**Background**
We make toys and hobby electronics, and sell to beginners who want to film themselves and their surroundings. Our present camera aircraft stay at home because they don't fit in a bag. We need a folding camera quadcopter that travels in a pouch and flies indoors or in calm air outside. The handset is a separate product.

**Goals**
- Fold by hand, with nothing taken off but the battery if need be, into a pouch of 145 x 100 x 60 mm.
- Flying mass 95 g, camera and battery included.
- Hover for 0.23 h, close on 14 minutes, on one charge at 3.7 V nominal, drawing no more than 16 W.
- Send live video to a phone. The view can be set anywhere from level to 80 degrees down; it need not change in flight.
- Hold height and place indoors, without satellite signals.
- Let a beginner change the battery without tools, and never the wrong way round.

**Constraints**
- 50,000 a year.
- Factory cost of 18 euros with battery, without handset.
- The battery must fit our USB charging lead: three flat contacts in a row, 2.5 mm apart, in the order plus, temperature, minus; 4.2 V, 0.6 A. The lead reads a 10 kilohm thermistor at the cell.
- The battery must pass IEC 62133-2.
- Dry use from 0 to 40 °C.
- It must still fly after a 1 m drop onto a hard floor.
- We have a tool room, presses for plastics and sheet metal, a circuit-board line, paint and print shops, and hand assembly benches. Our regular suppliers cover castings, turned, headed and sintered parts, springs, rubber, foam, motors, cells, cable sets and packaging.

## Design

**What hovering costs**

Mass and flight time pull against each other, so I start there. At 95 g each rotor carries 24 g. My tally doesn't get there: the cell is 22 g, four motors are 13 g, and the mouldings, boards, plugs and screws bring it to about 109 g. I size everything for 109 g, so 27 g or 0.27 N a rotor.

Ideal hover power falls as the disc grows, so I want the largest disc that folds. The pouch is 145 mm long. With all arms at one level, the two on a side must fold end to end. Allowing 6 mm behind each hinge and 13 mm beyond each rotor, that leaves arms of about 54 mm. The blade tips must stay some 11 mm from the hinge axis, which gives discs of about 86 mm. If the front arms sit above the rear ones, they fold past each other, and each can be 72 mm long with a 122 mm disc. The small discs would need about 1.4 times the ideal power (122/86), so I stack the arms.

The front arms then sit 23 mm above the rear ones. The rotors stand about 94 mm apart along the body, so the discs overlap by some 28 mm in plan, at different heights. That costs some lift. The rear rotor's top is at 28.3 mm and folds in under the front hinge lug at 30.8 mm. The rear arms fold first.

**Turning a big rotor with a small motor**

The cost aim rules out brushless motors, which would need four three-phase controllers. I take coreless brushed motors, 7 x 20 mm, each switched by one MOSFET. A rotor needs about 3 mN m in hover and 5 at most, while I count on only 1.1 mN m from the motor at full throttle. Direct drive fails. A nine-tooth pinion on a 48-tooth gear gives 5.33 to 1. At 85% efficiency the motor then gives 3/(5.33 x 0.85) = 0.66 mN m in hover, and 1.1 at the peak.

An upright motor beside the rotor shaft would be the usual spur stage. A 20 mm can and two 1 mm walls make a pod of at least 22 mm, against 13.4 mm with the motor lying down. With two arm levels, that takes the folded height from 51 to about 68 mm, and the pouch allows 60. So the motor lies in the arm and drives a crown gear. The pinion is moulded nylon and the crown gear acetal, a pair that runs without grease.

Each steel shaft runs in two oiled bronze bushes. Lift of 0.27 N and about 0.19 N of push from the gear teeth press its collar on the upper bush: 0.46 N on 1.9 mm² is 0.24 MPa, at about 0.5 m/s. That is light for sintered bronze, so eight ball bearings would buy little here. The collar also sets the gear mesh in flight.

The blades must fold too. Each swings on a 2 mm pin held at both ends between two bars. A half-gram blade pulls outward with about 8 N at 7,000 rpm, so it straightens itself and needs no lock.

**Hinges that fold, hold and mould**

An arm could turn on a steel pin with a spring and ball. That adds a dozen small parts. Instead, 4 mm posts moulded in the top shell carry the arms, and a moulded finger beside each post drops into notches in the arm's root. The finger bends 0.55 mm between notches. At the front it is 1.3 mm thick and about 9.5 mm long, which gives about 1% strain. Polypropylene takes that, and at 0.9 g/cm³ against 1.05 it also makes lighter shells than ABS. Nothing glues well to it, so the shells are screwed. In the open notch the finger stays bent by 0.2 mm and presses the arm on its stop. The rotor's drag, up to 5 mN m, turns the arm the other way, so the finger's hold must be worked out before release.

At full throttle a rotor lifts about 37 g, which puts 0.36 N x 72 mm = 26 mN m on its hinge. The post has 0.1 mm of play over 6.7 mm of bore, so the rotor can rise by about 1.1 mm. Whether the controller stays steady with that must be tested; if not, the post needs a closer fit.

The arms are ABS channels, 9.5 mm wide with 1 mm walls, open below and closed by screwed covers. The front covers carry 29 mm legs, the rear ones 6 mm stubs. A drop lands on these, so above the long leg the cover has a ring 5.4 mm deep, webbed to all four pod screws.

**The battery and the view**

A loose cell behind a door can be put in wrongly and has bare leads. I slide a closed pack in from the tail. Its two top edges are bevelled by 2.4 mm and so is the mouth, so it won't enter upside down; tail first, its pull lip meets the shell. A tongue in the pack's floor latches it. Its pad can be pressed in by 2.3 mm, and the catch, partway along the tongue, rises 0.43 times as far, or 1.0 mm. A travel of 1.9 mm would lift it 0.8 mm, too close to the 0.75 it needs. The socket has three contacts at 2.5 mm, as the charging lead asks; the aircraft uses the outer two. The cell gives 1,000 mAh at up to 10 A, against 7 A at full throttle. For the battery standard, the pack has a protection board, a thermistor taped to the cell, and a bulkhead between cell and board.

A servo for the camera would cost money and mass, and the view need not change in flight. The housing turns on two trunnions. On each side a 1 mm O-ring sits in a 0.8 mm gap, and its friction holds the angle. For holding place, an optical flow sensor looks down through the chin, and the flight board carries a barometer under open-celled foam and an inertial unit.

**Making 50,000 a year**

At this number, injection moulds pay for all the plastic pieces. I shape them to draw in two directions. The seam between the shells therefore steps from 35.5 mm high at the front to 17.2 mm at the tail, so that each hinge window opens at the parting line. Most walls are 0.9 to 1.1 mm, with 0.7 to 1 degree of draft. The shafts are headed from wire, the bushes are sintered, and the motors, modules, plugs and 47 tapping screws are bought.

**Wires, assembly and repair**

Two motor wires and two lamp wires run along each arm, pass its hinge with a slack loop, and end in a four-way plug rated at 2 A. A motor takes 1.7 A at full throttle. The processor reads each motor's current and holds it under 2 A.

The propeller is pressed on while the pod is open, with an anvil under the shaft and no pinion under the gear. Then come motor, cover and screws. The top shell lies on its back and takes button, flight board and arms. The lower shell, with camera and chin fitted, has three leads with loops long enough to plug in while it is 45 mm away. It is screwed on, and the battery goes in last. For repair, eight screws free the lower shell, and then a whole arm can be unplugged and lifted off its post.

**Check against the brief**

- Folded size: met, about 128 x 86 x 51 mm against 145 x 100 x 60, with the blades laid back along the arms. Nothing locks them there, so they can swing as it goes into the pouch; if they catch, the hub needs a clip, which isn't in the model yet.
- Mass: missed, about 109 g against 95. The high-rate cell and the 1 mm walls are the price of current and stiffness. Losing 14 g would take thinner walls throughout and a smaller cell, neither of which the model has, at the cost of drop strength and hover time, so before release I need the buyer's answer: may it fly at 109 g, the mass I sized it for?
- Hover time: to be tested. Four motors at 1 A and 75% duty, plus 0.4 A, make 3.4 A; 850 mAh of the cell lasts 15 minutes.
- Hover power: to be tested; 3.4 A x 3.7 V = 12.6 W against 16. Full throttle takes more.
- View: the range is met, from 7 degrees up to 90 down; whether the rings hold the angle in flight is to be tested.
- Live video, and holding height and place: to be tested.
- Battery change: keyed, and needs no tools, but the release is to be tested: a full press lifts the catch about 1.0 mm, and it needs 0.75.
- Charging lead: contacts met, three at 2.5 mm in the order asked. But the socket has no key, and a lead turned over would swap plus and minus: the buyer must say how the lead is keyed, and the socket must match.
- IEC 62133-2: to be tested.
- 0 to 40 °C: to be tested. Polypropylene turns brittle near the cold end, and the bent fingers will relax at the warm end; if either shows, they need a tougher grade or a steel spring.
- 1 m drop: to be tested, about 1.1 J, worst on one front leg, where the force on the root is still to be worked out.
- Volume: not shown. The 40 mouldings an aircraft are 2 million a year; press hours and bench time must be worked out.
- Cost: not costed, and to be priced against 18 euros before release. Brushed motors, the hand-set camera and the moulded hinges serve it.

Two weak spots remain. Full thrust is about 148 g for 109 g of aircraft, which leaves little for wind; more would take stronger motors or less mass. And the brushes will wear, with a life I have yet to measure before release.

design.py (build123d, millimetres) builds the pieces and their assembly, and ends with product, the parts list, where each made piece names the folder of its shop programs. Its other words: bodies: what moves as one, the first standing still; joins: how the copies of a body hold; joints: a tree, each at 0 in the pose drawn; after: joints that move first; holds_by: the pair that keeps a setting, or hand, or load; stops: copies that meet at the end of a range; couples: gears, screws, belts and cables; followers: pushed along until they touch; cables: drawn only; order: each copy with the way it comes from, and how far; show: about six seconds of the product at work; comes_out: pulls right out; limbs: a latch, tab or flap that bends as part of its piece; yearly: how many are made in a year; spec: the ratings, loads, sizes and flows of such a product; drives: what moves each axis; tools: tool points with their payload; balances: it walks, flies, swims or balances. Part 1 of 2:

FILE: design.py
"""Folding camera quadcopter: four geared brushed drives on swing-out arms, a tilting camera and a slide-in battery."""
import math
from functools import cache

from build123d import *


# ---------------------------------------------------------------- mouldings and screws
WALL, THIN, RIB = 1.0, 0.9, 0.7  # THIN: the battery's case and the chin; RIB: in the polypropylene shells
DRAFT = math.tan(math.radians(1))
FINE_DRAFT = math.tan(math.radians(0.7))  # arms, bosses and ribs
# thread, pilot, clearance hole, counterbore, head height
BIG_D, BIG_PILOT, BIG_CLEAR, BIG_BORE, BIG_HEAD = 1.4, 1.1, 1.6, 3.0, 1.2
SMALL_D, SMALL_PILOT, SMALL_CLEAR, SMALL_BORE, SMALL_HEAD = 1.2, 0.95, 1.4, 2.4, 1.0
BOSS_D, PAD_D, LEAD = 3.0, 4.8, 0.3  # LEAD: chamfer on pins and at the mouths of bores

# ---------------------------------------------------------------- axes
HINGE_X = 25.0
FRONT_Y, FRONT_Z, FRONT_SWEEP = -16.0, 29.0, -13.0  # hinge, underside of the arm, arm's heading
REAR_Y, REAR_Z, REAR_SWEEP = 41.5, 6.0, 16.0
ARM_LENGTH, FOLD = 72.0, 103.0  # the detent holds the folded arm here
FRONT_STOP, REAR_STOP, WINDOW_SPARE = 104.8, 106.9, 2.5  # pushed further, the pod lands on the fuselage before the hinge is loaded
TILT_Y, TILT_UP, TILT_DOWN = -44.5, -7.0, 90.0

# ---------------------------------------------------------------- fuselage (half outlines: x, y, corner radius)
FRONT_SEAM, REAR_SEAM, CHIN_SEAM = 35.5, 17.2, 16.8
SEAM = [(-80, FRONT_SEAM), (7, FRONT_SEAM, 4), (22, REAR_SEAM, 4), (80, REAR_SEAM)]
NOSE = [(0, -58.6, 90), (13.2, -57.2), (17.7, -52.8), (17.8, -34)]
FRONT_LUG = [(27.6, -29.3, 5), (30.5, -13, 4), (17.5, 2.5)]
TOP_FLANK = [(17.2, 16, 200), (14.4, 61), (0, 61.5)]
TAIL_STEP, TAIL_STEP_LEAN = [(20, 41.9), (20, 70), (11.9, 70), (13, 46.1)], 0.2  # where the tail narrows; the step leans forward
TAIL_SLOPE = [(61.4, 27), (57.6, 46), (54.5, 51)]  # y, z
LOWER_FLANK = [(17.15, 32), (0, 32)]
REAR_LUG = [(0, 27), (14.5, 27), (30.7, 40.5, 3.5), (28.6, 48.2, 4), (22.3, 53.6, 4), (16.6, 55.4), (16.3, 61.5, 1.5), (0, 62)]
WAIST = [(19, -43.4), (40, -43.4), (40, 9), (17.7, 9), (14.9, -20, 10), (12.9, -26, 10), (12.9, -36.5, 8)]  # room for the folded rear pod
NOSE_BEVEL = [*NOSE[:2], (60, -11.5), (60, 90), (0, 90)]
NOSE_BEVEL_Z, NOSE_BEVEL_RUN = 40.2, 1.4
ROOF_TOP, ROOF_Y, ROOF_R = 48.1, 28.0, 615.0
ROOF = [(13.5, 0), (17.5, 1.7), (40, 4.6)]  # half width, drop
TAIL_ROOF, TAIL_Y = [(9.6, 0), (14, 2.6), (40, 18)], 43.0
FRONT_LUG_Z, REAR_LUG_Z = 30.8, 7.0  # undersides
REAR_LUG_TOP, REAR_LUG_RISE, REAR_LUG_MAX = (16.5, 28.8, 24.7), (-0.115, 0.125), 28.0
BELLY_Z, TAIL_Z = 5.0, 6.4
BELLY = [(-62, 17.5), (-55.5, 12.7, 4), (-41.7, 12.7), (-32, BELLY_Z, 6), (33, BELLY_Z, 60), (56, TAIL_Z), (70, TAIL_Z)]
NOTCH_X, NOTCH_Y, NOTCH_TOP = 10.4, -25.5, 25.3
CHIN_Y, TAB_X, TAB_Y = -13.0, 5.8, -6.3
FLOW_Y, FLOW_WINDOW, FLOW_SEAT = -11.5, 7.6, 9.0
FOOT = [(12.3, 52), (16, 52), (16, 61.1, 1.2), (12.3, 61.1)]
FOOT_TIP, FOOT_Z = [(12.8, 54), (15.8, 54), (15.8, 60.9, 1.2), (12.8, 60.9)], 1.8  # open or folded, both feet and the peg stay clear of the floor
PEG_AT, PEG_SIZE = (-8.5, -8.6), 3.0
VENT_W = 1.4
VENTS = [(x, y0, y1) for xs, runs in (((0, 13.6, -13.6), ((4.5, 14.5), (20, 29.5))), ((13.6, -13.6), ((34.5, 43.5),)),
                                      ((4.2, -4.2, 9.4, -9.4), ((10, 19.5), (25, 29.5)))) for x in xs for y0, y1 in runs]
DRAINS = [(22.1, -6.1, 2.2), (-22.1, -6.1, 2.2), (-9.7, -11.3, 1.3), (23.4, 48.3, 1.1), (-23.4, 48.3, 1.1)]
FRONT_SCREW, REAR_SCREW, NOSE_SCREW, CHIN_SCREW = (17.6, -27), (20.6, 50.2), (14.4, -50.5), (10.3, -17.5)
BUTTON_Y, BUTTON_D, BUTTON_TRAVEL, BUTTON_PLAY = 12.0, 5.6, 0.25, 0.35
POST_D, POST_GUSSET, POST_SINK, HINGE_PAD_D = 4.0, 2.9, 0.6, 7.0
DETENT_AT, DETENT_RIDE, DETENT_PRELOAD = 210.0, 0.55, 0.2  # the finger's bend on the cam, and in a notch
NOSE_W, NOSE_H, FINGER_TIP_W, FINGER_ROOT_W, FINGER_FLARE = 0.6, 0.45, 3.6, 8.0, 0.6
FRONT_FINGER_T, REAR_FINGER_T = 1.3, 2.1
BOARD_Z, BOARD_T, BOARD_W, BOARD_Y0, BOARD_Y1, BOARD_R = 39.0, 0.8, 29.0, -29.0, 29.0, 1.5
BOARD_HOLES, BOARD_HOLE_D = [(x, y) for x in (11.5, -11.5) for y in (-25.5, 25.5)], 1.7
ARM_SOCKETS = {"FL": (11.2, -10), "FR": (-11.2, -10), "RL": (11.2, 14), "RR": (-11.2, 14)}
DATA_SOCKETS = {"wifi": (0, -26.3), "flow": (0, -15)}
SUPPLY_SOCKET, SUPPLY_PITCH, AERIAL_PAD = (0, -0.5), 3.0, (0, 27)
BAROMETER, BAROMETER_SIZE, BAROMETER_FOAM = (5.5, -22), (2.5, 2.0, 0.95), (6.0, 6.0, 5.0)
WIFI_Y, WIFI_Z, WIFI_SCREW, WIFI_PEG = -46.5, 29.7, (3.2, -45), (-8, -41)
SWITCH_H, SWITCH_BODY_H = 2.5, 1.6

# ---------------------------------------------------------------- arm (x from the hinge, z from its underside)
ARM_W, ROOT_Z, ROOT_TOP, END_PLAY = 9.5, 4.3, 11.0, 0.1
ARM_UNDER = [(-10, ROOT_Z), (22.3, ROOT_Z), (27.2, 0), (95, 0)]
ARM_OVER = [(95, 10.5), (60, 10.5), (20, 11.6), (18, ROOT_TOP), (-10, ROOT_TOP)]
CREST_X, CREST_SWEEP = 12.5, 4.0  # the raised top ends in a point toward the hinge
EYE_D, CAM_H, WIRE_GATE, WIRE_GATE_TOP = 4.1, 1.0, 4.2, 8.8
POD_R, POD_H, POD_CAP_R, POD_TOP = 9.5, 10.5, 8.0, 13.4
EAR_R, EAR_ANGLES, EAR_D, EAR_H, EAR_BOSS_D, EAR_BOSS_TOP = 10.4, (47, -47, 146.5, -146.5), 4.3, 4.2, 2.8, 8.8
ARM_SCREWS = [(15.0, ROOT_Z), (37.5, 0.0)]
TOP_VENTS, UNDER_VENTS, ARM_VENT, ARM_VENT_Y = (48.5, 55.7), (52.0, 58.8), (3.0, 1.6), 1.9
LED_X, LED_SEAT = 25.0, 6.0
LEG_X, LEG_SIZE, LEG_CORNER, LOBE_R = ARM_LENGTH + 7.8, (7.0, 8.0), 1.9, 5.0
COVER_GAP = 0.1
LEG_WALL, LEG_ROOT_H, SPIGOT_H = 1.1, 5.4, 2.8

# ---------------------------------------------------------------- drive
MOTOR_D, MOTOR_L, MOTOR_X, MOTOR_Z, MOTOR_SHAFT = 7.0, 20.0, ARM_LENGTH - 9.3, 4.9, 1.0
CRADLES, CRADLE_D = (45.0, 60.5), MOTOR_D - 0.06
MODULE, PINION_TEETH, CROWN_TEETH, SHIFT, BACKLASH, PRESSURE = 0.3, 9, 48, 0.35, 0.1, math.radians(20)
PINION_L, PINION_BORE_L, PINION_GAP, PINION_TIP, PINION_ROOT = 3.8, 3.2, 0.6, 1.74, 1.08
CROWN_IN, CROWN_OUT, CROWN_TIP, CROWN_ROOT, CROWN_HUB_D, CROWN_T = 7.05, 8.0, 1.2, 1.85, 3.6, 0.9  # tip and root above the motor's axis
SHAFT_D, COLLAR_D, SHAFT_Z0, SHAFT_Z1, SHAFT_LEAD, BUSH_BORE = 1.5, 2.2, 1.4, 17.2, 0.2, 1.55
BUSH_D, BUSH_SEAT, BUSH_L, LOWER_BUSH_Z, UPPER_BUSH_Z, BUSH_BOSS_D = 4.0, 3.95, 1.6, 1.6, 10.8, 6.0
NECK_D, KNURL_BITE = 1.35, 0.02  # the hub's knurl, on the shaft's neck, passes through the upper bush
# End play. Thrust lifts the shaft's collar against the upper bush, which sets the mesh. The lower bush stands well clear;
# under a push from above the gear's web gives until its hub lands there
GEAR_LIFT, GEAR_DROP = 0.05, 0.2
MOTOR_PAD, MOTOR_PAD_X = (3.6, 5.0, 2.0), sum(TOP_VENTS) / 2

# ---------------------------------------------------------------- rotor (z from the arm's underside)
HUB_Z, HUB_BAR_Z, HUB_TOP, BAR_T, BAR_L, BAR_W, BAR_R = 13.9, 16.1, 22.3, 1.25, 19.5, 7.8, 3.2
HUB_BOSS_D, HUB_POST_D, PIN_R, PIN_D = 4.2, 3.6, 6.0, 2.0
BLADE_Z, BLADE_EYE_D, BLADE_EYE_H, BLADE_ROOT_L = 19.2, 6.4, 3.3, 7.5
BLADE_PLAN = [(0, -2.6), (12, -8.3, 5), (55, -3.1, 2), (55, 4, 2), (10, 6.9, 8), (0, 2.6)]
# along the blade: station, middle of the chord (y, z), half width, pitch, camber, thickness
BLADE_ROWS = [(-1, 0, 0, 8, 0, 0, 1.7), (5, 0, -0.1, 9, 9, 0.2, 1.5), (12, -0.6, -0.9, 9.5, 19, 0.8, 1.1), (21, -0.5, -1.4, 8.6, 20, 0.8, 1.0),
              (32, -0.2, -1.9, 7.4, 18, 0.7, 0.9), (44, 0.2, -2.5, 6.2, 16, 0.55, 0.85), (50, 0.3, -2.6, 5.6, 15, 0.5, 0.8), (57, 0.5, -2.7, 5, 14, 0.4, 0.8)]
BLADE_SWING, STOW_SPLAY = (-110, 111), (7, 3)

# ---------------------------------------------------------------- camera (z forward from the trunnions, y up)
CAM_X, CAM_LOW, CAM_HIGH, CAM_FRONT, CAM_BACK, CAM_BEVEL = 9.6, -5.8, 7.4, 12.0, 5.0, 1.1
LENS_Y, BARREL_D, BARREL_END, LENS_D, GLASS_D, CAM_RECESS = 0.8, 10.2, 14.2, 8.0, 7.0, (15.0, 10.4, 1.5)
CAM_WALL, TRUNNION_D, TRUNNION_END, FLAG_T, FLAG_L = 1.1, 3.0, 13.8, 3.0, 4.2
SENSOR_W, SENSOR_Z, SENSOR_PLAY = 8.5, (3.0, 8.0), 0.03  # the module's square body

PACK_X, PACK_Y0, PACK_Y1, PACK_Z0, PACK_SEAM, PACK_Z1, PACK_PLAY = 11.7, -1.0, 63.2, 8.6, 20.0, 25.9, 0.2
SHOULDER = 2.4  # both top edges are bevelled, and so is the bay's mouth: upside down, the pack doesn't go in
WELD_RIDGE, PULL_LIP = (0.5, 0.3), (12.0, 3.5)  # width, height
CELL, CELL_Y, CELL_Z = (20.0, 50.0, 12.0), 7.4, 12.3
PAD, CELL_LEADS = (16.0, 30.0, 1.0), (7.5, 5.2)
THERMISTOR, THERMISTOR_AT, THERMISTOR_LEADS = (3.6, 6.0, 0.5), (-2.4, 13.0), [(-3.0, 5.4), (-1.7, 5.4)]
PACK_BOARD, PACK_BOARD_Y, PACK_BOARD_Z, PACK_BOARD_R = (20.4, 14.0, 0.8), 4.2, 16.8, 1.0
BACKING_X = (-9.3, 2.2, 9.3)
PACK_SOCKET, PACK_SOCKET_X, PORT_Z, BLADE_PITCH, FUNNEL = (8.6, 4.4), -3.0, 17.6, 2.5, 0.5
LATCH_X, LATCH_ROOT, LATCH_END, LATCH_T, LATCH_BITE, LATCH_PLAY, LATCH_TRAVEL = 5.2, 41.5, 61.3, 1.5, 0.8, 0.3, 2.3
SILL, CHEEK_X, CHEEK_END, RIDGE_H, RAMP = (53.7, 56.0), 8.5, 62.3, 1.0, 1.5
PLUG_EARS, PLUG_Y, PLUG_Z, PLUG_GAP = 7.0, -4.0, 15.4, 0.2
RAIL_X, GUIDE_TOP, NOSE_PLAY, STOP_TOP, THROAT_Y = 6.8, 10.5, 0.1, 13.0, 61.1
FENCE = [(22, BELLY_Z + WALL - 0.1), (40, BELLY_Z + WALL - 0.1), (39.5, 15), (34, PACK_Z1), (23, PACK_Z1)]  # y, z
KEEL_Y, KEEL_RAMP = (30.0, 39.0), (7.0, 3.5)

ARMS = {
    "FL": dict(side=1, y=FRONT_Y, z=FRONT_Z, sweep=FRONT_SWEEP, spin=-1, hub=-128, blades=(88, 52)),
    "FR": dict(side=-1, y=FRONT_Y, z=FRONT_Z, sweep=FRONT_SWEEP, spin=1, hub=-86, blades=(4, -70)),
    "RL": dict(side=1, y=REAR_Y, z=REAR_Z, sweep=REAR_SWEEP, spin=1, hub=22, blades=(-56, -105)),
    "RR": dict(side=-1, y=REAR_Y, z=REAR_Z, sweep=REAR_SWEEP, spin=-1, hub=-163, blades=(90, -83)),
}


# ================================================================ drafted forms
def both(half):
    """A whole outline, anticlockwise, from its +x half."""
    return half + [(-p[0], *p[1:]) for p in reversed(half) if p[0]]


def box_plan(x0, x1, y0, y1, r=0):
    return [(x0, y0, r), (x1, y0, r), (x1, y1, r), (x0, y1, r)]


def flipped(plan, side):
    return plan if side > 0 else [(-p[0], *p[1:]) for p in reversed(plan)]


def pair(at):
    return [at, (-at[0], *at[1:])]


def polar(r, angle, x=0.0):
    return x + r * math.cos(math.radians(angle)), r * math.sin(math.radians(angle))


def ring(plan, z, inset=0.0):
    """An anticlockwise outline with its corner radii, moved inward by inset."""
    corners = []
    for before, p, after in zip(plan[-1:] + plan, plan, plan[1:] + plan[:1]):
        a = Vector(p[0] - before[0], p[1] - before[1]).normalized()
        b = Vector(after[0] - p[0], after[1] - p[1]).normalized()
        turn = math.atan2(a.cross(b).Z, a.dot(b))
        inward = Vector(-a.Y - b.Y, a.X + b.X).normalized()
        at = Vector(p[0], p[1], z) + inward * (inset / math.cos(turn / 2))
        if len(p) > 2 and p[2]:
            r = max(p[2] - math.copysign(1, turn) * inset, 0.15)
            run = r * abs(math.tan(turn / 2))
            corners.append((at - a * run, at + inward * math.copysign(r / math.cos(turn / 2) - r, turn), at + b * run))
        else:
            corners.append((at,))
    edges = []
    for corner, following in zip(corners, corners[1:] + corners[:1]):
        if len(corner) == 3:
            edges.append(Edge.make_three_point_arc(*corner))
        edges.append(Edge.make_line(corner[-1], following[0]))
    return Wire(edges)


def stack(plan, *levels):
    """An outline lofted through (z, inset) levels."""
    return Solid.make_loft([ring(plan, z, inset) for z, inset in levels], ruled=True)


def drafted(plan, z0, z1, at, slope, inset=0.0):
    """True to its outline at height `at`, and drawn in by slope for each mm above that."""
    return stack(plan, *((z, inset + slope * (z - at)) for z in (z0, z1)))


def rib(x0, x1, y0, y1, tip, root):
    """A rib of these sizes at its tip, thicker toward its root."""
    return drafted(box_plan(min(x0, x1), max(x0, x1), y0, y1), *sorted((tip, root)), tip, math.copysign(FINE_DRAFT, tip - root))


def boss(at, d, tip, root, slope=FINE_DRAFT):
    """A boss or core pin of diameter d at its tip, thicker toward its root."""
    return Solid.make_cone(d / 2, d / 2 + slope * abs(root - tip), abs(root - tip), Plane((*at, tip), z_dir=(0, 0, root - tip)))


def rod(at, d, z0, z1):
    return Solid.make_cylinder(d / 2, z1 - z0, Plane((*at, z0)))


def lead_in(at, d, mouth, way, size=LEAD):
    """The chamfer at the mouth of a bore that runs up (1) or down (-1) from there."""
    return Solid.make_cone(d / 2 + size + 0.1, d / 2 - 0.1, size + 0.2, Plane((*at, mouth - way * 0.1), z_dir=(0, 0, way)))


def pointed(at, d, tip, root):
    """A boss with a chamfered tip."""
    way = math.copysign(1, root - tip)
    return boss(at, d, tip + way * LEAD, root).fuse(Solid.make_cone(d / 2 - LEAD, d / 2, LEAD, Plane((*at, tip), z_dir=(0, 0, way))))


def block(x0, x1, y0, y1, z0, z1):
    return Solid.make_box(abs(x1 - x0), y1 - y0, z1 - z0, Plane((min(x0, x1), y0, z0)))


def along_x(profile, inset=0.0, half=60):
    """A (y, z) profile drawn right across."""
    return Solid.extrude(Plane.YZ * Face(ring(profile, -half, inset)), (2 * half, 0, 0))


def along_y(profile, inset=0.0, half=30):
    """An (x, z) profile drawn right across."""
    return Solid.extrude(Plane.XZ * Face(ring(profile, -half, inset)), (0, -2 * half, 0))


def bar_x(y, z, d, x0, x1):
    return Solid.make_cylinder(d / 2, abs(x1 - x0), Plane((min(x0, x1), y, z), z_dir=(1, 0, 0)))


def screw_seat(at, z, clear, bore):
    """Counterbore up to the seat at z, and the clearance hole above it."""
    return boss(at, bore, z, z - 12).fuse(boss(at, clear - 0.05, z + 4, z - 1, DRAFT))


# ================================================================ where things sit
def heading(arm):
    return arm["sweep"] if arm["side"] > 0 else 180 - arm["sweep"]


def folds(arm):
    """1 if the arm folds anticlockwise, seen from above."""
    return arm["side"] * (1 if arm["y"] < 0 else -1)


def fold_stop(arm):
    return FRONT_STOP if arm["y"] < 0 else REAR_STOP


def hinge(arm):
    return arm["side"] * HINGE_X, arm["y"]


def arm_place(arm):
    return Location((*hinge(arm), arm["z"]), (0, 0, heading(arm)))


def shaft_place(arm):
    return arm_place(arm) * Location((ARM_LENGTH, 0, 0))


def hub_place(arm):
    return Location(shaft_place(arm).position, (0, 0, arm["hub"]))


def blade_place(arm, k):
    return hub_place(arm) * Rot(0, 0, 180 * k) * Location((PIN_R, 0, BLADE_Z), (0, 0, arm["blades"][k]))


def motor_place(arm):
    return arm_place(arm) * Location((MOTOR_X, 0, MOTOR_Z), (0, 90, 0))


def motor_pad_place(arm):
    """Under the arm's sloping top."""
    (x0, z0), (x1, z1) = ARM_OVER[1:3]
    slope = (z1 - z0) / (x1 - x0)
    top = Location((MOTOR_PAD_X, 0, z0 + slope * (MOTOR_PAD_X - x0)), (0, -math.degrees(math.atan(slope)), 0))
    return arm_place(arm) * top * Location((0, 0, -WALL - MOTOR_PAD[2]))


def finger_place(arm):
    return arm_place(arm) * Rot(0, 0, folds(arm) * DETENT_AT)


def roof_z(y):
    return ROOF_TOP - ROOF_R + math.sqrt(ROOF_R ** 2 - (y - ROOF_Y) ** 2)


def under_lug(x, y):
    """The height of the ceiling in a hinge lug."""
    if y > REAR_LUG_TOP[1]:
        return REAR_LUG_TOP[2] + REAR_LUG_RISE[0] * (abs(x) - REAR_LUG_TOP[0]) + REAR_LUG_RISE[1] * (y - REAR_LUG_TOP[1]) - WALL
    (x0, drop0), (x1, drop1) = ROOF[1:]
    return roof_z(y) - drop0 - (drop1 - drop0) * (abs(x) - x0) / (x1 - x0) - WALL


def finger_root(arm):
    """Where the detent's finger meets the ceiling."""
    at = (finger_place(arm) * Location((CAM_R + 0.5, 0, 0))).position
    return at.X, at.Y, under_lug(at.X, at.Y)


def foam_place():
    """On the ceiling over the barometer."""
    x, y = BAROMETER
    return Location((x, y, roof_z(y) - WALL), (math.degrees(math.asin((ROOF_Y - y) / ROOF_R)), 0, 0)) * Location((0, 0, -BAROMETER_FOAM[2]))


SILL_Z, LINTEL_Z = ROOT_Z - END_PLAY, ROOT_TOP + END_PLAY  # the hinge windows, from the arm's underside
CAM_R = ARM_W / 2
EARS = [polar(EAR_R, a, ARM_LENGTH) for a in EAR_ANGLES]
# screws from below: place, and height of the seat under the head
HINGE_SEATS = [(hinge(a), a["z"] + SILL_Z - POST_SINK - WALL) for a in ARMS.values()]
LUG_SEATS = [(p, FRONT_LUG_Z + BIG_HEAD) for p in pair(FRONT_SCREW)] + [(p, REAR_LUG_Z + BIG_HEAD) for p in pair(REAR_SCREW)]
CHIN_SEATS = [(p, CHIN_SEAM - 1.5) for p in pair(NOSE_SCREW) + pair(CHIN_SCREW)]
PLUG_SCREWS = [(PACK_SOCKET_X + s * PLUG_EARS, PLUG_Y) for s in (1, -1)]
CAMERA_PLACE = Location((0, TILT_Y, CHIN_SEAM), (90, 0, 0))
PACK_BOARD_PLACE = Location((0, PACK_BOARD_Y + PACK_BOARD[2], PACK_BOARD_Z), (90, 0, 0))
RAIL_Z, GUIDE_X = PACK_Z0 - 0.05, PACK_X - DRAFT * (PACK_SEAM - GUIDE_TOP) + PACK_PLAY


# ================================================================ the fuselage's skin; inset gives the room inside it
def roof(rows, inset):
    """All that lies under the arched top and its side facets."""
    half = [(x, ROOF_TOP - drop) for x, drop in rows]
    section = [(-rows[-1][0], 0), (rows[-1][0], 0), *reversed(half), *[(-x, z) for x, z in half]]
    axis = Axis((0, ROOF_Y, ROOF_TOP - ROOF_R), (1, 0, 0))
    return Solid.revolve((Plane.XZ * Face(ring(section, -ROOF_Y, inset))).rotate(axis, -5), 15, axis)


def rear_lug_roof(side, inset):
    x, y, z = REAR_LUG_TOP
    top = Plane((side * x, y, z - inset), z_dir=(-side * REAR_LUG_RISE[0], -REAR_LUG_RISE[1], 1))
    return top * block(-90, 90, -90, 90, -60, 0)


@cache
def upper_form(inset=0.0):
    with BuildPart() as form:
        add(drafted(both(NOSE + FRONT_LUG + TOP_FLANK), 12, 52, FRONT_SEAM, DRAFT, inset))
        for side in (1, -1):
            rise = Vector(-side * DRAFT, -TAIL_STEP_LEAN, 1) * 25
            step = Face(ring(flipped(TAIL_STEP, side), FRONT_SEAM, -inset)).translate(-rise)
            add(Solid.extrude(step, rise * 2), mode=Mode.SUBTRACT)
        add(roof(ROOF, inset), mode=Mode.INTERSECT)
        add(drafted(both(NOSE_BEVEL), 37, 52, NOSE_BEVEL_Z - inset * 1.25, NOSE_BEVEL_RUN).fuse(block(-40, 40, -62, 70, 0, 37)), mode=Mode.INTERSECT)
        add(block(-20, 20, TAIL_Y - inset, 70, 40, 55).cut(roof(TAIL_ROOF, inset - 0.05)), mode=Mode.SUBTRACT)
        add(along_x([(-70, 0), (TAIL_SLOPE[0][0], 0), *TAIL_SLOPE, (-70, TAIL_SLOPE[-1][1])], inset), mode=Mode.INTERSECT)
        lugs = drafted(both(REAR_LUG), 12, REAR_LUG_MAX - inset, REAR_SEAM, DRAFT, inset)
        add(lugs & (rear_lug_roof(1, inset) & rear_lug_roof(-1, inset)))
    return form.part


def notch(inset=0.0):
    return drafted(box_plan(-NOTCH_X, NOTCH_X, -70, NOTCH_Y, 2), -5, NOTCH_TOP + inset, CHIN_SEAM, DRAFT, -inset)


@cache
def lower_form(inset=0.0):
    with BuildPart() as form:
        add(drafted(both(NOSE + FRONT_LUG + LOWER_FLANK), 0, 40, FRONT_SEAM, -DRAFT, inset))
        for side in (1, -1):
            add(drafted(flipped(WAIST, side), -2, FRONT_LUG_Z + inset, FRONT_LUG_Z, DRAFT, -inset), mode=Mode.SUBTRACT)
        foot, edge = REAR_LUG_Z + inset, DRAFT * (REAR_SEAM - REAR_LUG_Z)
        add(stack(both(REAR_LUG), (foot, inset + edge + 0.8), (foot + 0.8, inset + edge), (22, inset - DRAFT * (22 - REAR_SEAM))))
        add(drafted(box_plan(-16.6, 16.6, 29, 64), 0, 12, BELLY_Z, -0.2, inset) & drafted(both(REAR_LUG), 0, 12, REAR_SEAM, -DRAFT, inset + 1.1))
        add(along_x([*BELLY, (70, 60), (-62, 60)], inset), mode=Mode.INTERSECT)
        add(notch(inset), mode=Mode.SUBTRACT)
        if inset:  # one wall between the notch and the waist
            add(drafted(box_plan(-15, 15, -38, -26), 0, NOTCH_TOP + inset - 0.01, NOTCH_TOP, DRAFT, WALL - inset), mode=Mode.SUBTRACT)
    return form.part


def feet(inset=0.0):
    return [Solid.make_loft([ring(flipped(FOOT_TIP, s), FOOT_Z + inset, inset), ring(flipped(FOOT, s), REAR_LUG_Z + 0.85 + inset, inset)], ruled=True) for s in (1, -1)]


def below_seam():
    return along_x([(-80, -20), (80, -20), *reversed(SEAM)])


def above_seam():
    return along_x([*SEAM, (80, 70), (-80, 70)])


def chin_zone(gap=0.0):
    """The part of the hull that the chin takes."""
    plan = both([(0, -75), (30, -75), (30, CHIN_Y), (TAB_X, CHIN_Y), (TAB_X, TAB_Y), (0, TAB_Y)])[1:]
    return drafted([p for p in plan if p[0]], -5, CHIN_SEAM, BELLY_Z, 2 * DRAFT, gap)


def hinge_window(arm, upper):
    """What the arm sweeps: the window's first jamb stops it when open."""
    jamb, swing = CAM_R + 0.02, fold_stop(arm) + WINDOW_SPARE
    plan = [(2.5, -jamb), (22, -jamb), polar(30, swing / 2)]
    plan += [tuple(Vector(x, jamb).rotate(Axis.Z, swing))[:2] for x in (22, 2.5)]
    if folds(arm) < 0:
        plan = [(x, -y) for x, y in reversed(plan)]
    if upper:
        return arm_place(arm) * drafted(plan, 0, LINTEL_Z, LINTEL_Z, FINE_DRAFT)
    return arm_place(arm) * drafted(plan, SILL_Z, 14, SILL_Z, -FINE_DRAFT)


def tunnel_mouth(upper):
    """The bay's mouth, flared all round; below it the notch for the pack's latch, with a ramp onto the sill."""
    x, top, throat = PACK_X + PACK_PLAY, PACK_Z1 + PACK_PLAY, THROAT_Y
    if upper:
        half = [(x + DRAFT * (PACK_SEAM - 10), 10), (x - DRAFT * (top - SHOULDER - PACK_SEAM), top - SHOULDER), (x - SHOULDER, top)]
        return Solid.make_loft([Plane.XZ * ring(both(half), -y, -flare) for y, flare in ((SILL[1] + 3, 0), (throat, 0), (throat + 2, 2))], ruled=True)
    plan = both([(x, SILL[0]), (x, throat - 0.2), (x + 2, throat + 1.8), (x + 2, 70)])

    def ramp(end, half):
        return along_x([(end, -1), (71, -1), (71, 30), (50, 30), (50, RAIL_Z), (end - RAMP, RAIL_Z), (end, TAIL_Z + WALL)], half=half)

    return drafted(plan, -1, 30, PACK_SEAM, -DRAFT) & ramp(throat, 20).fuse(ramp(SILL[1], CHEEK_X + 0.3))


def ring_lead_ins():
    """Ramps that ease the camera's O-rings into the notch."""
    ramp = [(NOTCH_X - 0.1, CHIN_SEAM - 1.2), (NOTCH_X + 0.4, CHIN_SEAM), (NOTCH_X - 0.1, CHIN_SEAM + 1.2)]
    return [along_y(flipped(ramp, s), half=2.6).translate((0, TILT_Y, 0)) for s in (1, -1)]


def trunnion_seats():
    return [bar_x(TILT_Y, CHIN_SEAM, TRUNNION_D + 0.2, s * CAM_X, s * (NOTCH_X + WALL + 0.1)) for s in (1, -1)]


def finger(arm):
    """The leaf whose nose presses into the notches of the arm's cam. It widens toward its flared root, so that it bends evenly."""
    thick, root = FRONT_FINGER_T if arm["y"] < 0 else REAR_FINGER_T, finger_root(arm)[2] - arm["z"]

    def section(z, width, grow, blunt=0.0):
        face, nose = CAM_R - DETENT_RIDE + NOSE_H - grow, NOSE_W / 2 + grow / 2
        half = [(face - NOSE_H + blunt, nose + blunt), (face, nose + NOSE_H), (face, width / 2), (face + thick + 2 * grow, width / 2)]
        return ring([(x, -y) for x, y in half] + half[::-1], z)

    slim = FINE_DRAFT * (root - ROOT_Z)
    sections = [section(ROOT_Z - 2 * LEAD, FINGER_TIP_W - 0.2, -0.01, LEAD), section(ROOT_Z, FINGER_TIP_W, 0), section(root - FINGER_FLARE, FINGER_ROOT_W, slim),
                section(root + 2 * FINGER_FLARE, FINGER_ROOT_W + 1, slim + 1.5 * FINGER_FLARE)]
    return finger_place(arm) * Solid.make_loft(sections, ruled=True)


# ================================================================ shells
def make_top_shell():
    with BuildPart() as inside:
        for arm in ARMS.values():
            add(pointed(hinge(arm), POST_D, arm["z"] + SILL_Z - POST_SINK, 52))
            for angle in (45, 135):  # gussets, whose ends keep the arm down
                add(finger_place(arm) * Rot(0, 0, angle) * rib(-POST_GUSSET, POST_GUSSET, -0.5, 0.5, LINTEL_Z, 25))
            add(finger(arm))
        for at, seat in LUG_SEATS:
            add(boss(at, BOSS_D, seat + WALL, 52))
        for at in BOARD_HOLES:
            add(boss(at, BOSS_D, BOARD_Z + BOARD_T, 52))
        (y0, y1), (run, rise), low = KEEL_Y, KEEL_RAMP, PACK_Z1 + PACK_PLAY  # a ramped keel keeps the battery down
        add(rib(-RIB / 2, RIB / 2, y0, y1, low, 52) & along_x([(y0 - 1, low), (y1 - run, low), (y1 + 0.5, low + rise), (y1 + 0.5, 53), (y0 - 1, 53)]))
        x, y = BAROMETER  # a frame for the barometer's foam
        nest, tip = box_plan(x - BAROMETER_FOAM[0] / 2, x + BAROMETER_FOAM[0] / 2, y - BAROMETER_FOAM[1] / 2, y + BAROMETER_FOAM[1] / 2), roof_z(y) - WALL - 2
        add(drafted(nest, tip, 52, tip, -FINE_DRAFT, -RIB).cut(drafted(nest, tip, 52, tip, FINE_DRAFT)))
        for s in (1, -1):
            add(rib(s * 6, s * 7.2, -56.6, -54.8, FRONT_SEAM - 1.5, 52).fuse(rib(s * 6, s * 7.2, -58, -56, FRONT_SEAM, 52)))  # locates the nose
        add(upper_form(WALL / 2).fuse(block(-40, 40, -62, 70, 0, 12.5)), mode=Mode.INTERSECT)
    with BuildPart() as shell:
        add(upper_form())
        add([upper_form(WALL), below_seam(), tunnel_mouth(True)], mode=Mode.SUBTRACT)
        add([hinge_window(arm, True) for arm in ARMS.values() if arm["y"] < 0], mode=Mode.SUBTRACT)
        add(inside.part)
        for at, seat in HINGE_SEATS + LUG_SEATS:
            add(boss(at, BIG_PILOT - 0.06, seat + WALL + 4.8, seat), mode=Mode.SUBTRACT)
        for at in BOARD_HOLES:
            add(boss(at, BIG_PILOT - 0.06, BOARD_Z + 4.7, BOARD_Z), mode=Mode.SUBTRACT)
        with Locations((0, BUTTON_Y, roof_z(BUTTON_Y) + 0.2)):
            CounterSinkHole(BUTTON_D / 2 + 0.2, BUTTON_D / 2 + 1.3, 3, 130)
    return shell.part


def belly_openings():
    """What the outer half of the lower shell's mould forms, beyond the skin."""
    cuts = [screw_seat(at, seat, BIG_CLEAR, BIG_BORE) for at, seat in HINGE_SEATS + LUG_SEATS]
    cuts += [boss(at, BIG_PILOT - 0.06, CHIN_SEAM + 4.3, CHIN_SEAM - 1) for at, seat in CHIN_SEATS]
    return cuts + trunnion_seats() + ring_lead_ins()


def battery_bay():
    """Rails, side guides that close in toward the plug, the sill, and the wall that stops the pack."""
    stop = PACK_Y0 + DRAFT * (PACK_SEAM - STOP_TOP)
    close = GUIDE_X - PACK_PLAY + NOSE_PLAY
    guide = [(close, stop - 0.5), (close + RIB, stop - 0.5), (GUIDE_X + RIB, 12), (GUIDE_X + RIB, 62), (GUIDE_X, 62), (GUIDE_X, 12), (close, 4)]
    with BuildPart() as bay:
        for s in (1, -1):
            add(rib(s * (RAIL_X - RIB / 2), s * (RAIL_X + RIB / 2), stop - 0.5, SILL[0] + 0.5, RAIL_Z, 4))
            add(drafted(flipped(guide, s), 4, GUIDE_TOP, GUIDE_TOP, FINE_DRAFT))
        add(rib(-GUIDE_X - 0.5, GUIDE_X + 0.5, SILL[0], 62, RAIL_Z, 4))
        add(rib(-18, 18, stop - WALL, stop, STOP_TOP, 4))
        for x, y in PLUG_SCREWS:
            add([boss((x, y), BOSS_D, PLUG_Z, 4), rib(x - 0.5, x + 0.5, y, stop - 0.5, STOP_TOP, 4)])
    return bay.part


def wire_fences():
    """The guides' raised stretch, which keeps the rear arms' wires out of the bay."""
    x = GUIDE_X + FINE_DRAFT * (PACK_Z1 - GUIDE_TOP)
    return [rib(s * x, s * (x + RIB), 10, 45, PACK_Z1, BELLY_Z) & along_x(FENCE) for s in (1, -1)]


def make_lower_shell():
    with BuildPart() as inside:
        for arm in ARMS.values():
            add(boss(hinge(arm), HINGE_PAD_D, arm["z"] + SILL_Z, arm["z"] + (2 if arm["y"] < 0 else 0)))
        for at, seat in LUG_SEATS:
            add(boss(at, PAD_D, seat + WALL, seat - BIG_HEAD))
        for s in (1, -1):
            add(rib(s * (NOTCH_X + 0.3), s * 18, NOSE_SCREW[1] - 1.5, NOSE_SCREW[1] + 1.5, CHIN_SEAM + 5.2, CHIN_SEAM))
            add(boss((s * CHIN_SCREW[0], CHIN_SCREW[1]), BOSS_D, CHIN_SEAM + 5.2, CHIN_SEAM))
            add(rib(s * CHIN_SCREW[0], s * 17, CHIN_SCREW[1] - 0.55, CHIN_SCREW[1] + 0.55, CHIN_SEAM + 5, CHIN_SEAM))
            add(rib(s * (NOTCH_X + 0.3), s * 18, TILT_Y - FLAG_T / 2 - 1.4, TILT_Y - FLAG_T / 2 - 0.08, CHIN_SEAM + 5.2, CHIN_SEAM))
        add([battery_bay(), *[boss(at, BOSS_D, WIFI_Z, NOTCH_TOP) for at in (WIFI_SCREW, WIFI_PEG)], pointed(WIFI_PEG, BIG_CLEAR - 0.1, WIFI_Z + 1.3, WIFI_Z)])
        add(lower_form(WALL / 2), mode=Mode.INTERSECT)
    with BuildPart() as shell:
        add(lower_form())
        add(feet())
        x, y = PEG_AT
        add(rib(x - PEG_SIZE / 2, x + PEG_SIZE / 2, y - PEG_SIZE / 2, y + PEG_SIZE / 2, FOOT_Z, BELLY_Z + 0.5))
        add([lower_form(WALL), *feet(WALL), above_seam(), chin_zone()], mode=Mode.SUBTRACT)
        add([hinge_window(arm, False) for arm in ARMS.values()], mode=Mode.SUBTRACT)
        add([inside.part, *wire_fences()])
        add([tunnel_mouth(False), *belly_openings()], mode=Mode.SUBTRACT)
        add([rod(hinge(arm), POST_D + 0.1, arm["z"] + SILL_Z - POST_SINK, arm["z"] + ROOT_Z) for arm in ARMS.values()], mode=Mode.SUBTRACT)
        add([boss(at, BIG_PILOT - 0.06, z - 3.7, z + 1) for at, z in [(at, PLUG_Z) for at in PLUG_SCREWS] + [(WIFI_SCREW, WIFI_Z)]], mode=Mode.SUBTRACT)
        with BuildSketch(Plane.XY.offset(BELLY_Z - 1)):
            for x, y0, y1 in VENTS:
                with Locations((x, (y0 + y1) / 2)):
                    SlotOverall(y1 - y0, VENT_W, rotation=90)
        extrude(amount=4, mode=Mode.SUBTRACT)
        add([rod((x, y), d, BELLY_Z - 1, FRONT_LUG_Z + 2 if abs(x) > 15 else BELLY_Z + 2) for x, y, d in DRAINS], mode=Mode.SUBTRACT)
        add(block(-3.5, 3.5, -37.5, -35.5, NOTCH_TOP - 1, NOTCH_TOP + 2), mode=Mode.SUBTRACT)  # for the camera's ribbon
    return shell.part


def chin_openings():
    window = drafted(box_plan(-FLOW_WINDOW / 2, FLOW_WINDOW / 2, FLOW_Y - FLOW_WINDOW / 2, FLOW_Y + FLOW_WINDOW / 2), 0, FLOW_SEAT, FLOW_SEAT, DRAFT)
    return [window] + [screw_seat(at, seat, BIG_CLEAR, BIG_BORE) for at, seat in CHIN_SEATS]


def make_chin():
    half = FLOW_WINDOW / 2 + THIN
    with BuildPart() as inside:
        for s in (1, -1):
            add(rib(s * (NOTCH_X + 0.3), s * 18, NOSE_SCREW[1] - 2.5, NOSE_SCREW[1] + 2.5, CHIN_SEAM, 10))
            add(boss((s * CHIN_SCREW[0], CHIN_SCREW[1]), PAD_D, CHIN_SEAM, 4))
            add(rib(s * CHIN_SCREW[0], s * 17, CHIN_SCREW[1] - 0.5, CHIN_SCREW[1] + 0.5, CHIN_SEAM - 0.5, 4))
        add(rib(-half, half, FLOW_Y - half, FLOW_Y + half, FLOW_SEAT, 4))
        add(lower_form(WALL / 2), mode=Mode.INTERSECT)
    with BuildPart() as chin:
        add(lower_form())
        add(lower_form(THIN), mode=Mode.SUBTRACT)
        add(inside.part)
        add(chin_zone(0.1), mode=Mode.INTERSECT)
        add(chin_openings() + trunnion_seats() + ring_lead_ins(), mode=Mode.SUBTRACT)
    return chin.part


BUTTON_Z = BOARD_Z + BOARD_T + SWITCH_H
BUTTON_H = round(roof_z(BUTTON_Y) + 0.3 - BUTTON_Z, 1)
BUTTON_FLANGE = round(roof_z(BUTTON_Y - 4) - WALL - BUTTON_Z - BUTTON_PLAY, 1)


def make_button():
    r = BUTTON_D / 2
    with BuildPart() as button:
        with BuildSketch(Plane.XZ):
            Polygon((0, 0), (1, 0), (1.1, BUTTON_FLANGE - 1), (r + 1, BUTTON_FLANGE - 1), (r + 1, BUTTON_FLANGE), (r, BUTTON_FLANGE),
                    (r, BUTTON_H - 0.3), (r - 0.4, BUTTON_H), (0, BUTTON_H), align=None)
        revolve(axis=Axis.Z)
    return button.part


# ================================================================ arms
def arm_form(inset=0.0):
    """The beam and the gear pod, open below."""
    r, cap = POD_R - inset, POD_CAP_R - inset
    with BuildPart() as form:
        add(drafted(box_plan(1.6 * inset, ARM_LENGTH, -CAM_R, CAM_R), -1, 14, ROOT_Z, FINE_DRAFT, inset))
        add(along_y([(-10, -5), (95, -5), *ARM_OVER], inset), mode=Mode.INTERSECT)
        with BuildSketch(Plane.XZ) as pod:
            with Locations((ARM_LENGTH, 0)):
                Polygon((0, -1), (r + FINE_DRAFT, -1), (r - FINE_DRAFT * POD_H, POD_H + 0.7 - inset), (cap, POD_H + 1.1 - inset),
                        (cap - 0.2, POD_TOP - inset), (0, POD_TOP - inset), align=None)
            if not inset:
                fillet(pod.vertices().filter_by(lambda v: v.X > ARM_LENGTH + r - 1 and v.Y > 1), 1.0)
                fillet(pod.vertices().group_by(Axis.Y)[-1].sort_by(Axis.X)[-1], 0.5)
        revolve(axis=Axis((ARM_LENGTH, 0, 0), (0, 0, 1)))
    return form.part


def crest():
    """The pointed inner end of the arm's raised top."""
    (x0, z0), (x1, z1) = ARM_OVER[1:3]
    plan = both([(0, CREST_X - 1), (6, CREST_X - 1 + CREST_SWEEP * 6 / CAM_R), (6, x1 + 3)])
    point = drafted(plan, ROOT_TOP - 0.5, ROOT_TOP + 1.2, ROOT_TOP - 0.5, 1).rotate(Axis.Z, -90)
    top = along_y([(0, 0), (x1, 0), (x1, z1), (0, z1 - x1 * (z1 - z0) / (x1 - x0))])
    return point & top & drafted(box_plan(0, ARM_LENGTH, -CAM_R, CAM_R), -1, 14, ROOT_Z, FINE_DRAFT)


def under_arm(lift=0.0):
    return along_y([(-30, -45), (110, -45), (110, 0), *reversed(ARM_UNDER[1:-1]), (-30, ROOT_Z)], -lift, 40)


def arm_notches():
    """Gaps in the arm's rim: for the cover's ears, lobe and leg, and for the wires."""
    cuts = [boss(at, EAR_D + 2 * COVER_GAP, EAR_H, -1) for at in EARS]
    cuts += [rod((LEG_X, 0), 2 * (LOBE_R + COVER_GAP), -1, WALL), drafted(leg_plan(), 0, EAR_H + COVER_GAP, 0.5, FINE_DRAFT, -COVER_GAP)]
    return cuts + [drafted(box_plan(-0.5, WIRE_GATE, 0, 6), 3, WIRE_GATE_TOP, WIRE_GATE_TOP, FINE_DRAFT)]


@cache
def make_arm_a():
    """The arm that folds anticlockwise: front left and rear right."""
    pod = (ARM_LENGTH, 0)
    with BuildPart() as inside:
        for x, z in ARM_SCREWS:
            add(boss((x, 0), EAR_BOSS_D, z + SMALL_HEAD + WALL, 13))
        add(rib(0.5, WIRE_GATE + 0.1, -4.5, 1.8, ROOT_Z, 13))  # a solid neck beside the wires' gate
        add(rib(WIRE_GATE - 1, 10, 0.6, 1.6, ROOT_Z + WALL + 0.2, 13))
        for x in CRADLES:
            add(rib(x - 0.5, x + 0.5, -5, 5, MOTOR_Z + 1.5, 13))
        add(bar_x(0, MOTOR_Z, CRADLE_D, MOTOR_X - MOTOR_L, MOTOR_X), mode=Mode.SUBTRACT)
        add(rib(MOTOR_X - MOTOR_L - 1.1, MOTOR_X - MOTOR_L - 0.1, -1.2, 1.2, MOTOR_Z + 2.2, 13))
        add(rib(MOTOR_X + 0.1, MOTOR_X + 1, -2.5, 2.5, MOTOR_Z + 2.2, 13))
        add(boss(pod, BUSH_BOSS_D, UPPER_BUSH_Z - 0.1, 14))
        add(arm_form(WALL / 2), mode=Mode.INTERSECT)
    with BuildPart() as root:
        with BuildSketch(Plane.XY.offset(ROOT_Z)):  # the detent's cam
            Circle(CAM_R)
            Rectangle(2 * CAM_R, 2 * CAM_R, align=(Align.MAX, Align.CENTER), mode=Mode.INTERSECT)
            # the open notch lies to one side of the nose, which bears on one flank only and presses the arm on its stop
            seat, spare = CAM_R - DETENT_RIDE + DETENT_PRELOAD, 0.25
            for angle, aside in ((DETENT_AT, spare), (DETENT_AT - FOLD, 0)):
                with PolarLocations(seat, 1, angle):
                    half = NOSE_W / 2
                    Polygon((-aside, aside - half), (1, -1 - half), (1, 1 + half + 2 * aside), (-aside, aside + half), align=None, mode=Mode.SUBTRACT)
        extrude(amount=CAM_H)
        add(boss((0, 0), EYE_D + 2 * WALL + 0.25, ROOT_TOP, ROOT_Z))
        add(block(-0.2, 0.6, -CAM_R, -2.5, ROOT_Z, ROOT_Z + CAM_H))
    with BuildPart() as arm:
        add([arm_form(), crest()])
        for angle in EAR_ANGLES:
            add(Location((*pod, 0), (0, 0, angle)) * stack(box_plan(POD_R - 2, EAR_R + EAR_BOSS_D / 2, -EAR_BOSS_D / 2, EAR_BOSS_D / 2, 1.35),
                                                          (EAR_H, -0.05), (EAR_BOSS_TOP - 0.3, 0), (EAR_BOSS_TOP, 0.3)))
        add([arm_form(WALL), under_arm(), *arm_notches()], mode=Mode.SUBTRACT)
        add([inside.part, root.part])
        add([boss((0, 0), EYE_D, ROOT_Z - 0.1, ROOT_TOP + 0.1), lead_in((0, 0), EYE_D + 2 * FINE_DRAFT * (ROOT_TOP - ROOT_Z), ROOT_TOP, -1)], mode=Mode.SUBTRACT)
        add([rod(pod, BUSH_SEAT, UPPER_BUSH_Z - 1, UPPER_BUSH_Z + BUSH_L), lead_in(pod, BUSH_SEAT, UPPER_BUSH_Z - 0.1, 1), rod(pod, SHAFT_D + 1, UPPER_BUSH_Z, 15)], mode=Mode.SUBTRACT)
        add([boss(at, SMALL_PILOT - 0.04, EAR_H + 3.6, EAR_H - 1) for at in EARS], mode=Mode.SUBTRACT)
        add([boss((x, 0), SMALL_PILOT - 0.04, z + SMALL_HEAD + 4.6, z) for x, z in ARM_SCREWS], mode=Mode.SUBTRACT)
        with BuildSketch(Plane.XY.offset(9)):
            with Locations(*[(x, s * ARM_VENT_Y) for x in TOP_VENTS for s in (1, -1)]):
                Ellipse(ARM_VENT[0] / 2, ARM_VENT[1] / 2)
        extrude(amount=4, mode=Mode.SUBTRACT)
    return arm.part


def make_arm_b():
    """The arm that folds clockwise: front right and rear left."""
    with BuildPart() as arm:
        add(make_arm_a())
        mirror(about=Plane.XZ, mode=Mode.REPLACE)
    return arm.part


def leg_plan():
    a, b, c = LEG_SIZE[0] / 2, LEG_SIZE[1] / 2, LEG_CORNER
    return [(LEG_X + x, y) for x, y in ((a, c - b), (a, b - c), (a - c, b), (c - a, b), (-a, b - c), (-a, c - b), (c - a, -b), (a - c, -b))]


def leg_form(length, inset=0.0):
    plan, slim = leg_plan(), FINE_DRAFT * length
    if inset:
        return stack(plan, (inset - length, inset + slim), (6, inset - 6 * FINE_DRAFT))
    return stack(plan, (-length, slim + 0.6), (0.8 - length, slim), (0.5, 0))


def cover_seats():
    return [screw_seat(at, SMALL_HEAD, SMALL_CLEAR, SMALL_BORE) for at in EARS] + [screw_seat((x, 0), z + SMALL_HEAD, SMALL_CLEAR, SMALL_BORE) for x, z in ARM_SCREWS]

def arm_cover(leg):
    pod, half = (ARM_LENGTH, 0), CAM_R - WALL - COVER_GAP
    with BuildPart() as fence:
        add(boss((LEG_X, 0), 2 * LOBE_R - 0.2, EAR_H, 0.5, 1.5 * DRAFT))
        add(boss(pod, 2 * (POD_R + COVER_GAP), 0, EAR_H + 1), mode=Mode.SUBTRACT)
        add(block(0, LEG_X + 1.6, -9, 9, 0, 9), mode=Mode.SUBTRACT)
    with BuildPart() as spigot:  # centres the lower bush; above a long leg it is a deep ring that carries a knock to all four ears
        r, long = POD_R - WALL - COVER_GAP, leg > 2 * LEG_ROOT_H
        high = LEG_ROOT_H if long else SPIGOT_H
        add(boss(pod, 2 * r - 0.1, high, 0.5))
        add([Location((*pod, 0), (0, 0, angle)) * rib(r - 0.5, EAR_R - 1.5, -1.1, 1.1, min(high, EAR_H - 0.1), 0.5) for angle in EAR_ANGLES])
        add(boss(pod, 2 * (r - LEG_WALL), 0, high + 1), mode=Mode.SUBTRACT)
        tube = drafted(leg_plan(), 0.5, EAR_H, 0.5, FINE_DRAFT)  # the leg runs on up through a gap in the pod's wall
        add(tube if long else tube.cut(rod(pod, 2 * r - 1, SPIGOT_H, EAR_H + 1)))
        if long:
            add(drafted(box_plan(55, ARM_LENGTH - 4, -3, 3), SPIGOT_H, 9, SPIGOT_H, -0.2), mode=Mode.SUBTRACT)  # for the pinion
    with BuildPart() as cover:
        with BuildSketch():
            with Locations((WIRE_GATE + 0.3, 0)):
                Rectangle(ARM_LENGTH - WIRE_GATE, 2 * half, align=(Align.MIN, Align.CENTER))
            with Locations(pod):
                Circle(POD_R - WALL - COVER_GAP)
            with Locations((LEG_X, 0)):
                Circle(LOBE_R)
            with Locations((EARS[-1][0] + 0.5, 0)):  # fills the corners between strip, disc and inner ears
                Rectangle(1, 2 * half + 0.3)
        extrude(amount=8)
        add(under_arm(WALL), mode=Mode.INTERSECT)
        add([boss((x, 0), SMALL_BORE + 2 * WALL, z + SMALL_HEAD + WALL, z + 0.5) for x, z in ARM_SCREWS])
        add(boss((LED_X, 0), 3 + 2 * WALL - 0.1, LED_SEAT, 0.5, 1.5 * DRAFT))
        add(under_arm(), mode=Mode.SUBTRACT)
        add([boss(at, EAR_D - 0.1, EAR_H, 0) for at in EARS])
        add([Location((*pod, 0), (0, 0, angle)) * block(POD_R - 2, EAR_R, -1.3, 1.3, 0, WALL) for angle in EAR_ANGLES])
        add(boss(pod, BUSH_BOSS_D, LOWER_BUSH_Z + BUSH_L + 0.1, 0.5))
        # the motor's cradles; the front one lies between the ears and runs into the spigot, and takes the gears' thrust
        add([rib(x0, x1, -2.9, 2.9, SPIGOT_H, 0.5) for x0, x1 in ((CRADLES[0] - 0.5, CRADLES[0] + 0.5), (MOTOR_X - 1.4, MOTOR_X + 1.6))])
        add([leg_form(leg), fence.part, spigot.part])
        add(bar_x(0, MOTOR_Z, CRADLE_D, MOTOR_X - MOTOR_L, MOTOR_X + 0.1), mode=Mode.SUBTRACT)
        add([rod(pod, BUSH_SEAT, LOWER_BUSH_Z, 5), lead_in(pod, BUSH_SEAT, LOWER_BUSH_Z + BUSH_L + 0.1, -1), rod(pod, SHAFT_D + 1, WALL, 5), rod((LED_X, 0), 3.1, -1, 8)], mode=Mode.SUBTRACT)
        add([leg_form(leg, LEG_WALL), *cover_seats()], mode=Mode.SUBTRACT)
        with BuildSketch(Plane.XY.offset(-1)):
            with Locations(*[(x, s * ARM_VENT_Y) for x in UNDER_VENTS for s in (1, -1)]):
                Ellipse(ARM_VENT[0] / 2, ARM_VENT[1] / 2)
        extrude(amount=3, mode=Mode.SUBTRACT)
    return cover.part


def make_front_cover():
    return arm_cover(FRONT_Z)


def make_rear_cover():
    return arm_cover(REAR_Z)


# ================================================================ drives
def involute(angle):
    return math.tan(angle) - angle


PINION_BASE = MODULE * PINION_TEETH / 2 * math.cos(PRESSURE)


def pinion_half_tooth(r):
    """Half the angle that a pinion tooth takes at radius r."""
    return (math.pi / 2 + 2 * SHIFT * math.tan(PRESSURE)) / PINION_TEETH + involute(PRESSURE) - involute(math.acos(min(PINION_BASE / r, 1)))


def make_pinion():
    radii = [PINION_BASE + (PINION_TIP - PINION_BASE) * k / 4 for k in range(5)]
    with BuildPart() as pinion:
        with BuildSketch():
            with BuildLine():
                for k in range(PINION_TEETH):
                    mid, step = 180 + 360 * k / PINION_TEETH, 360 / PINION_TEETH
                    foot = math.degrees(pinion_half_tooth(PINION_BASE))
                    flanks = [[polar(r, mid + s * math.degrees(pinion_half_tooth(r))) for r in radii] for s in (-1, 1)]
                    for s, flank in zip((-1, 1), flanks):
                        Line(polar(PINION_ROOT, mid + s * foot), flank[0])
                        Spline(*flank)
                    Line(flanks[0][-1], flanks[1][-1])
                    ThreePointArc(polar(PINION_ROOT, mid + foot), polar(PINION_ROOT, mid + step / 2), polar(PINION_ROOT, mid + step - foot))
            make_face()
        extrude(amount=PINION_L)
        bore = MOTOR_SHAFT - KNURL_BITE  # blind: the shaft's end stops on its floor
        add([rod((0, 0), bore, -1, PINION_BORE_L), lead_in((0, 0), bore, 0, 1)], mode=Mode.SUBTRACT)
    return pinion.part


def crown_tooth_section(r):
    """At each radius the crown's tooth is the rack that runs with the pinion there."""
    pitch_r = r * PINION_TEETH / CROWN_TEETH
    slope = math.tan(math.acos(PINION_BASE / pitch_r))
    half = math.pi * r / CROWN_TEETH - pitch_r * pinion_half_tooth(pitch_r) - BACKLASH / 2
    tip, root = (half + (h - pitch_r) * slope for h in (CROWN_TIP, CROWN_ROOT))
    return Wire.make_polygon([(r, y, MOTOR_Z + h) for y, h in ((-tip, CROWN_TIP), (tip, CROWN_TIP), (root, CROWN_ROOT), (root, CROWN_ROOT + 0.2),
                                                              (-root, CROWN_ROOT + 0.2), (-root, CROWN_ROOT))])


CROWN_WEB = MOTOR_Z + CROWN_ROOT
CROWN_TOP = CROWN_WEB + CROWN_T


def make_crown_gear():
    low, hub, bore = LOWER_BUSH_Z + BUSH_L + GEAR_DROP, CROWN_HUB_D / 2, SHAFT_D - 2 * KNURL_BITE
    tooth = Solid.make_loft([crown_tooth_section(r) for r in (CROWN_IN, CROWN_OUT - 0.05)], ruled=True)
    with BuildPart() as gear:
        with BuildSketch(Plane.XZ):
            Polygon((0, low), (hub - 0.1, low), (hub, CROWN_WEB), (CROWN_OUT, CROWN_WEB), (CROWN_OUT, CROWN_TOP), (0, CROWN_TOP), align=None)
        revolve(axis=Axis.Z)
        with PolarLocations(0, CROWN_TEETH, 180 / CROWN_TEETH):
            add(tooth)
        with BuildSketch():
            Circle(bore / 2)
            with PolarLocations(4.6, 6):
                Circle(1.5)
        extrude(amount=CROWN_TOP, mode=Mode.SUBTRACT)
        add(lead_in((0, 0), bore, CROWN_TOP, -1, SHAFT_LEAD), mode=Mode.SUBTRACT)
    return gear.part


SHAFT_L, NECK_Z = SHAFT_Z1 - SHAFT_Z0, HUB_Z - SHAFT_Z0
COLLAR = (CROWN_TOP - SHAFT_Z0, UPPER_BUSH_Z - GEAR_LIFT - SHAFT_Z0)
SHAFT_PROFILE = [(0, 0), (SHAFT_D / 2 - SHAFT_LEAD, 0), (SHAFT_D / 2, LEAD), (SHAFT_D / 2, COLLAR[0]), (COLLAR_D / 2, COLLAR[0]), (COLLAR_D / 2, COLLAR[1]),
                 (SHAFT_D / 2, COLLAR[1]), (SHAFT_D / 2, NECK_Z - 0.4), (NECK_D / 2, NECK_Z - 0.1), (NECK_D / 2, SHAFT_L - LEAD), (NECK_D / 2 - SHAFT_LEAD, SHAFT_L), (0, SHAFT_L)]


def make_rotor_shaft():
    """Knurled where the gear and the hub sit. The gear stops on the collar, whose other face carries the lift."""
    with BuildPart() as shaft:
        with BuildSketch(Plane.XZ):
            Polygon(*SHAFT_PROFILE, align=None)
        revolve(axis=Axis.Z)
    return shaft.part


def make_bush():
    with BuildPart() as bush:
        with BuildSketch(Plane.XZ):
            r, land = BUSH_D / 2, 0.15  # each chamfer ends in a land, for the punch's rim
            end = [(BUSH_BORE / 2, 0), (r - land - SHAFT_LEAD, 0), (r - land, SHAFT_LEAD), (r, SHAFT_LEAD)]
            Polygon(*end, *[(x, BUSH_L - z) for x, z in reversed(end)], align=None)
        revolve(axis=Axis.Z)
    return bush.part


def make_motor():
    with BuildPart() as can:
        Cylinder(MOTOR_D / 2, MOTOR_L, align=(Align.CENTER, Align.CENTER, Align.MAX))
        chamfer(can.edges().filter_by(GeomType.CIRCLE), 0.3)
        add(rod((0, 0), MOTOR_SHAFT + 0.06, 2 - MOTOR_L, 1), mode=Mode.SUBTRACT)
    return can.part


def make_motor_pad():
    """Squeezed by a third, it keeps the can from turning in its cradles."""
    return foam_pad(MOTOR_PAD)


def make_motor_rotor():
    with BuildPart() as shaft:
        add(rod((0, 0), MOTOR_SHAFT, 2.05 - MOTOR_L, PINION_GAP + PINION_BORE_L))
    return shaft.part


# ================================================================ rotors
BAR_SEAT = HUB_TOP - SMALL_HEAD - WALL  # where the top bar bears on the hub's post


def make_hub():
    with BuildPart() as hub:
        with BuildSketch(Plane.XY.offset(HUB_BAR_Z)):
            RectangleRounded(BAR_L, BAR_W, BAR_R)
            with GridLocations(2 * PIN_R, 0, 2, 1):
                Circle(PIN_D / 2 + 0.05, mode=Mode.SUBTRACT)
        extrude(amount=BAR_T)
        add([boss((0, 0), HUB_BOSS_D, HUB_Z, HUB_BAR_Z + 0.5), boss((0, 0), HUB_POST_D, BAR_SEAT, HUB_BAR_Z + 0.5)])
        add([rod((0, 0), NECK_D - KNURL_BITE, HUB_Z - 1, SHAFT_Z1), lead_in((0, 0), NECK_D, HUB_Z, 1), rod((0, 0), SMALL_PILOT, SHAFT_Z1 - 1, HUB_TOP)], mode=Mode.SUBTRACT)
    return hub.part
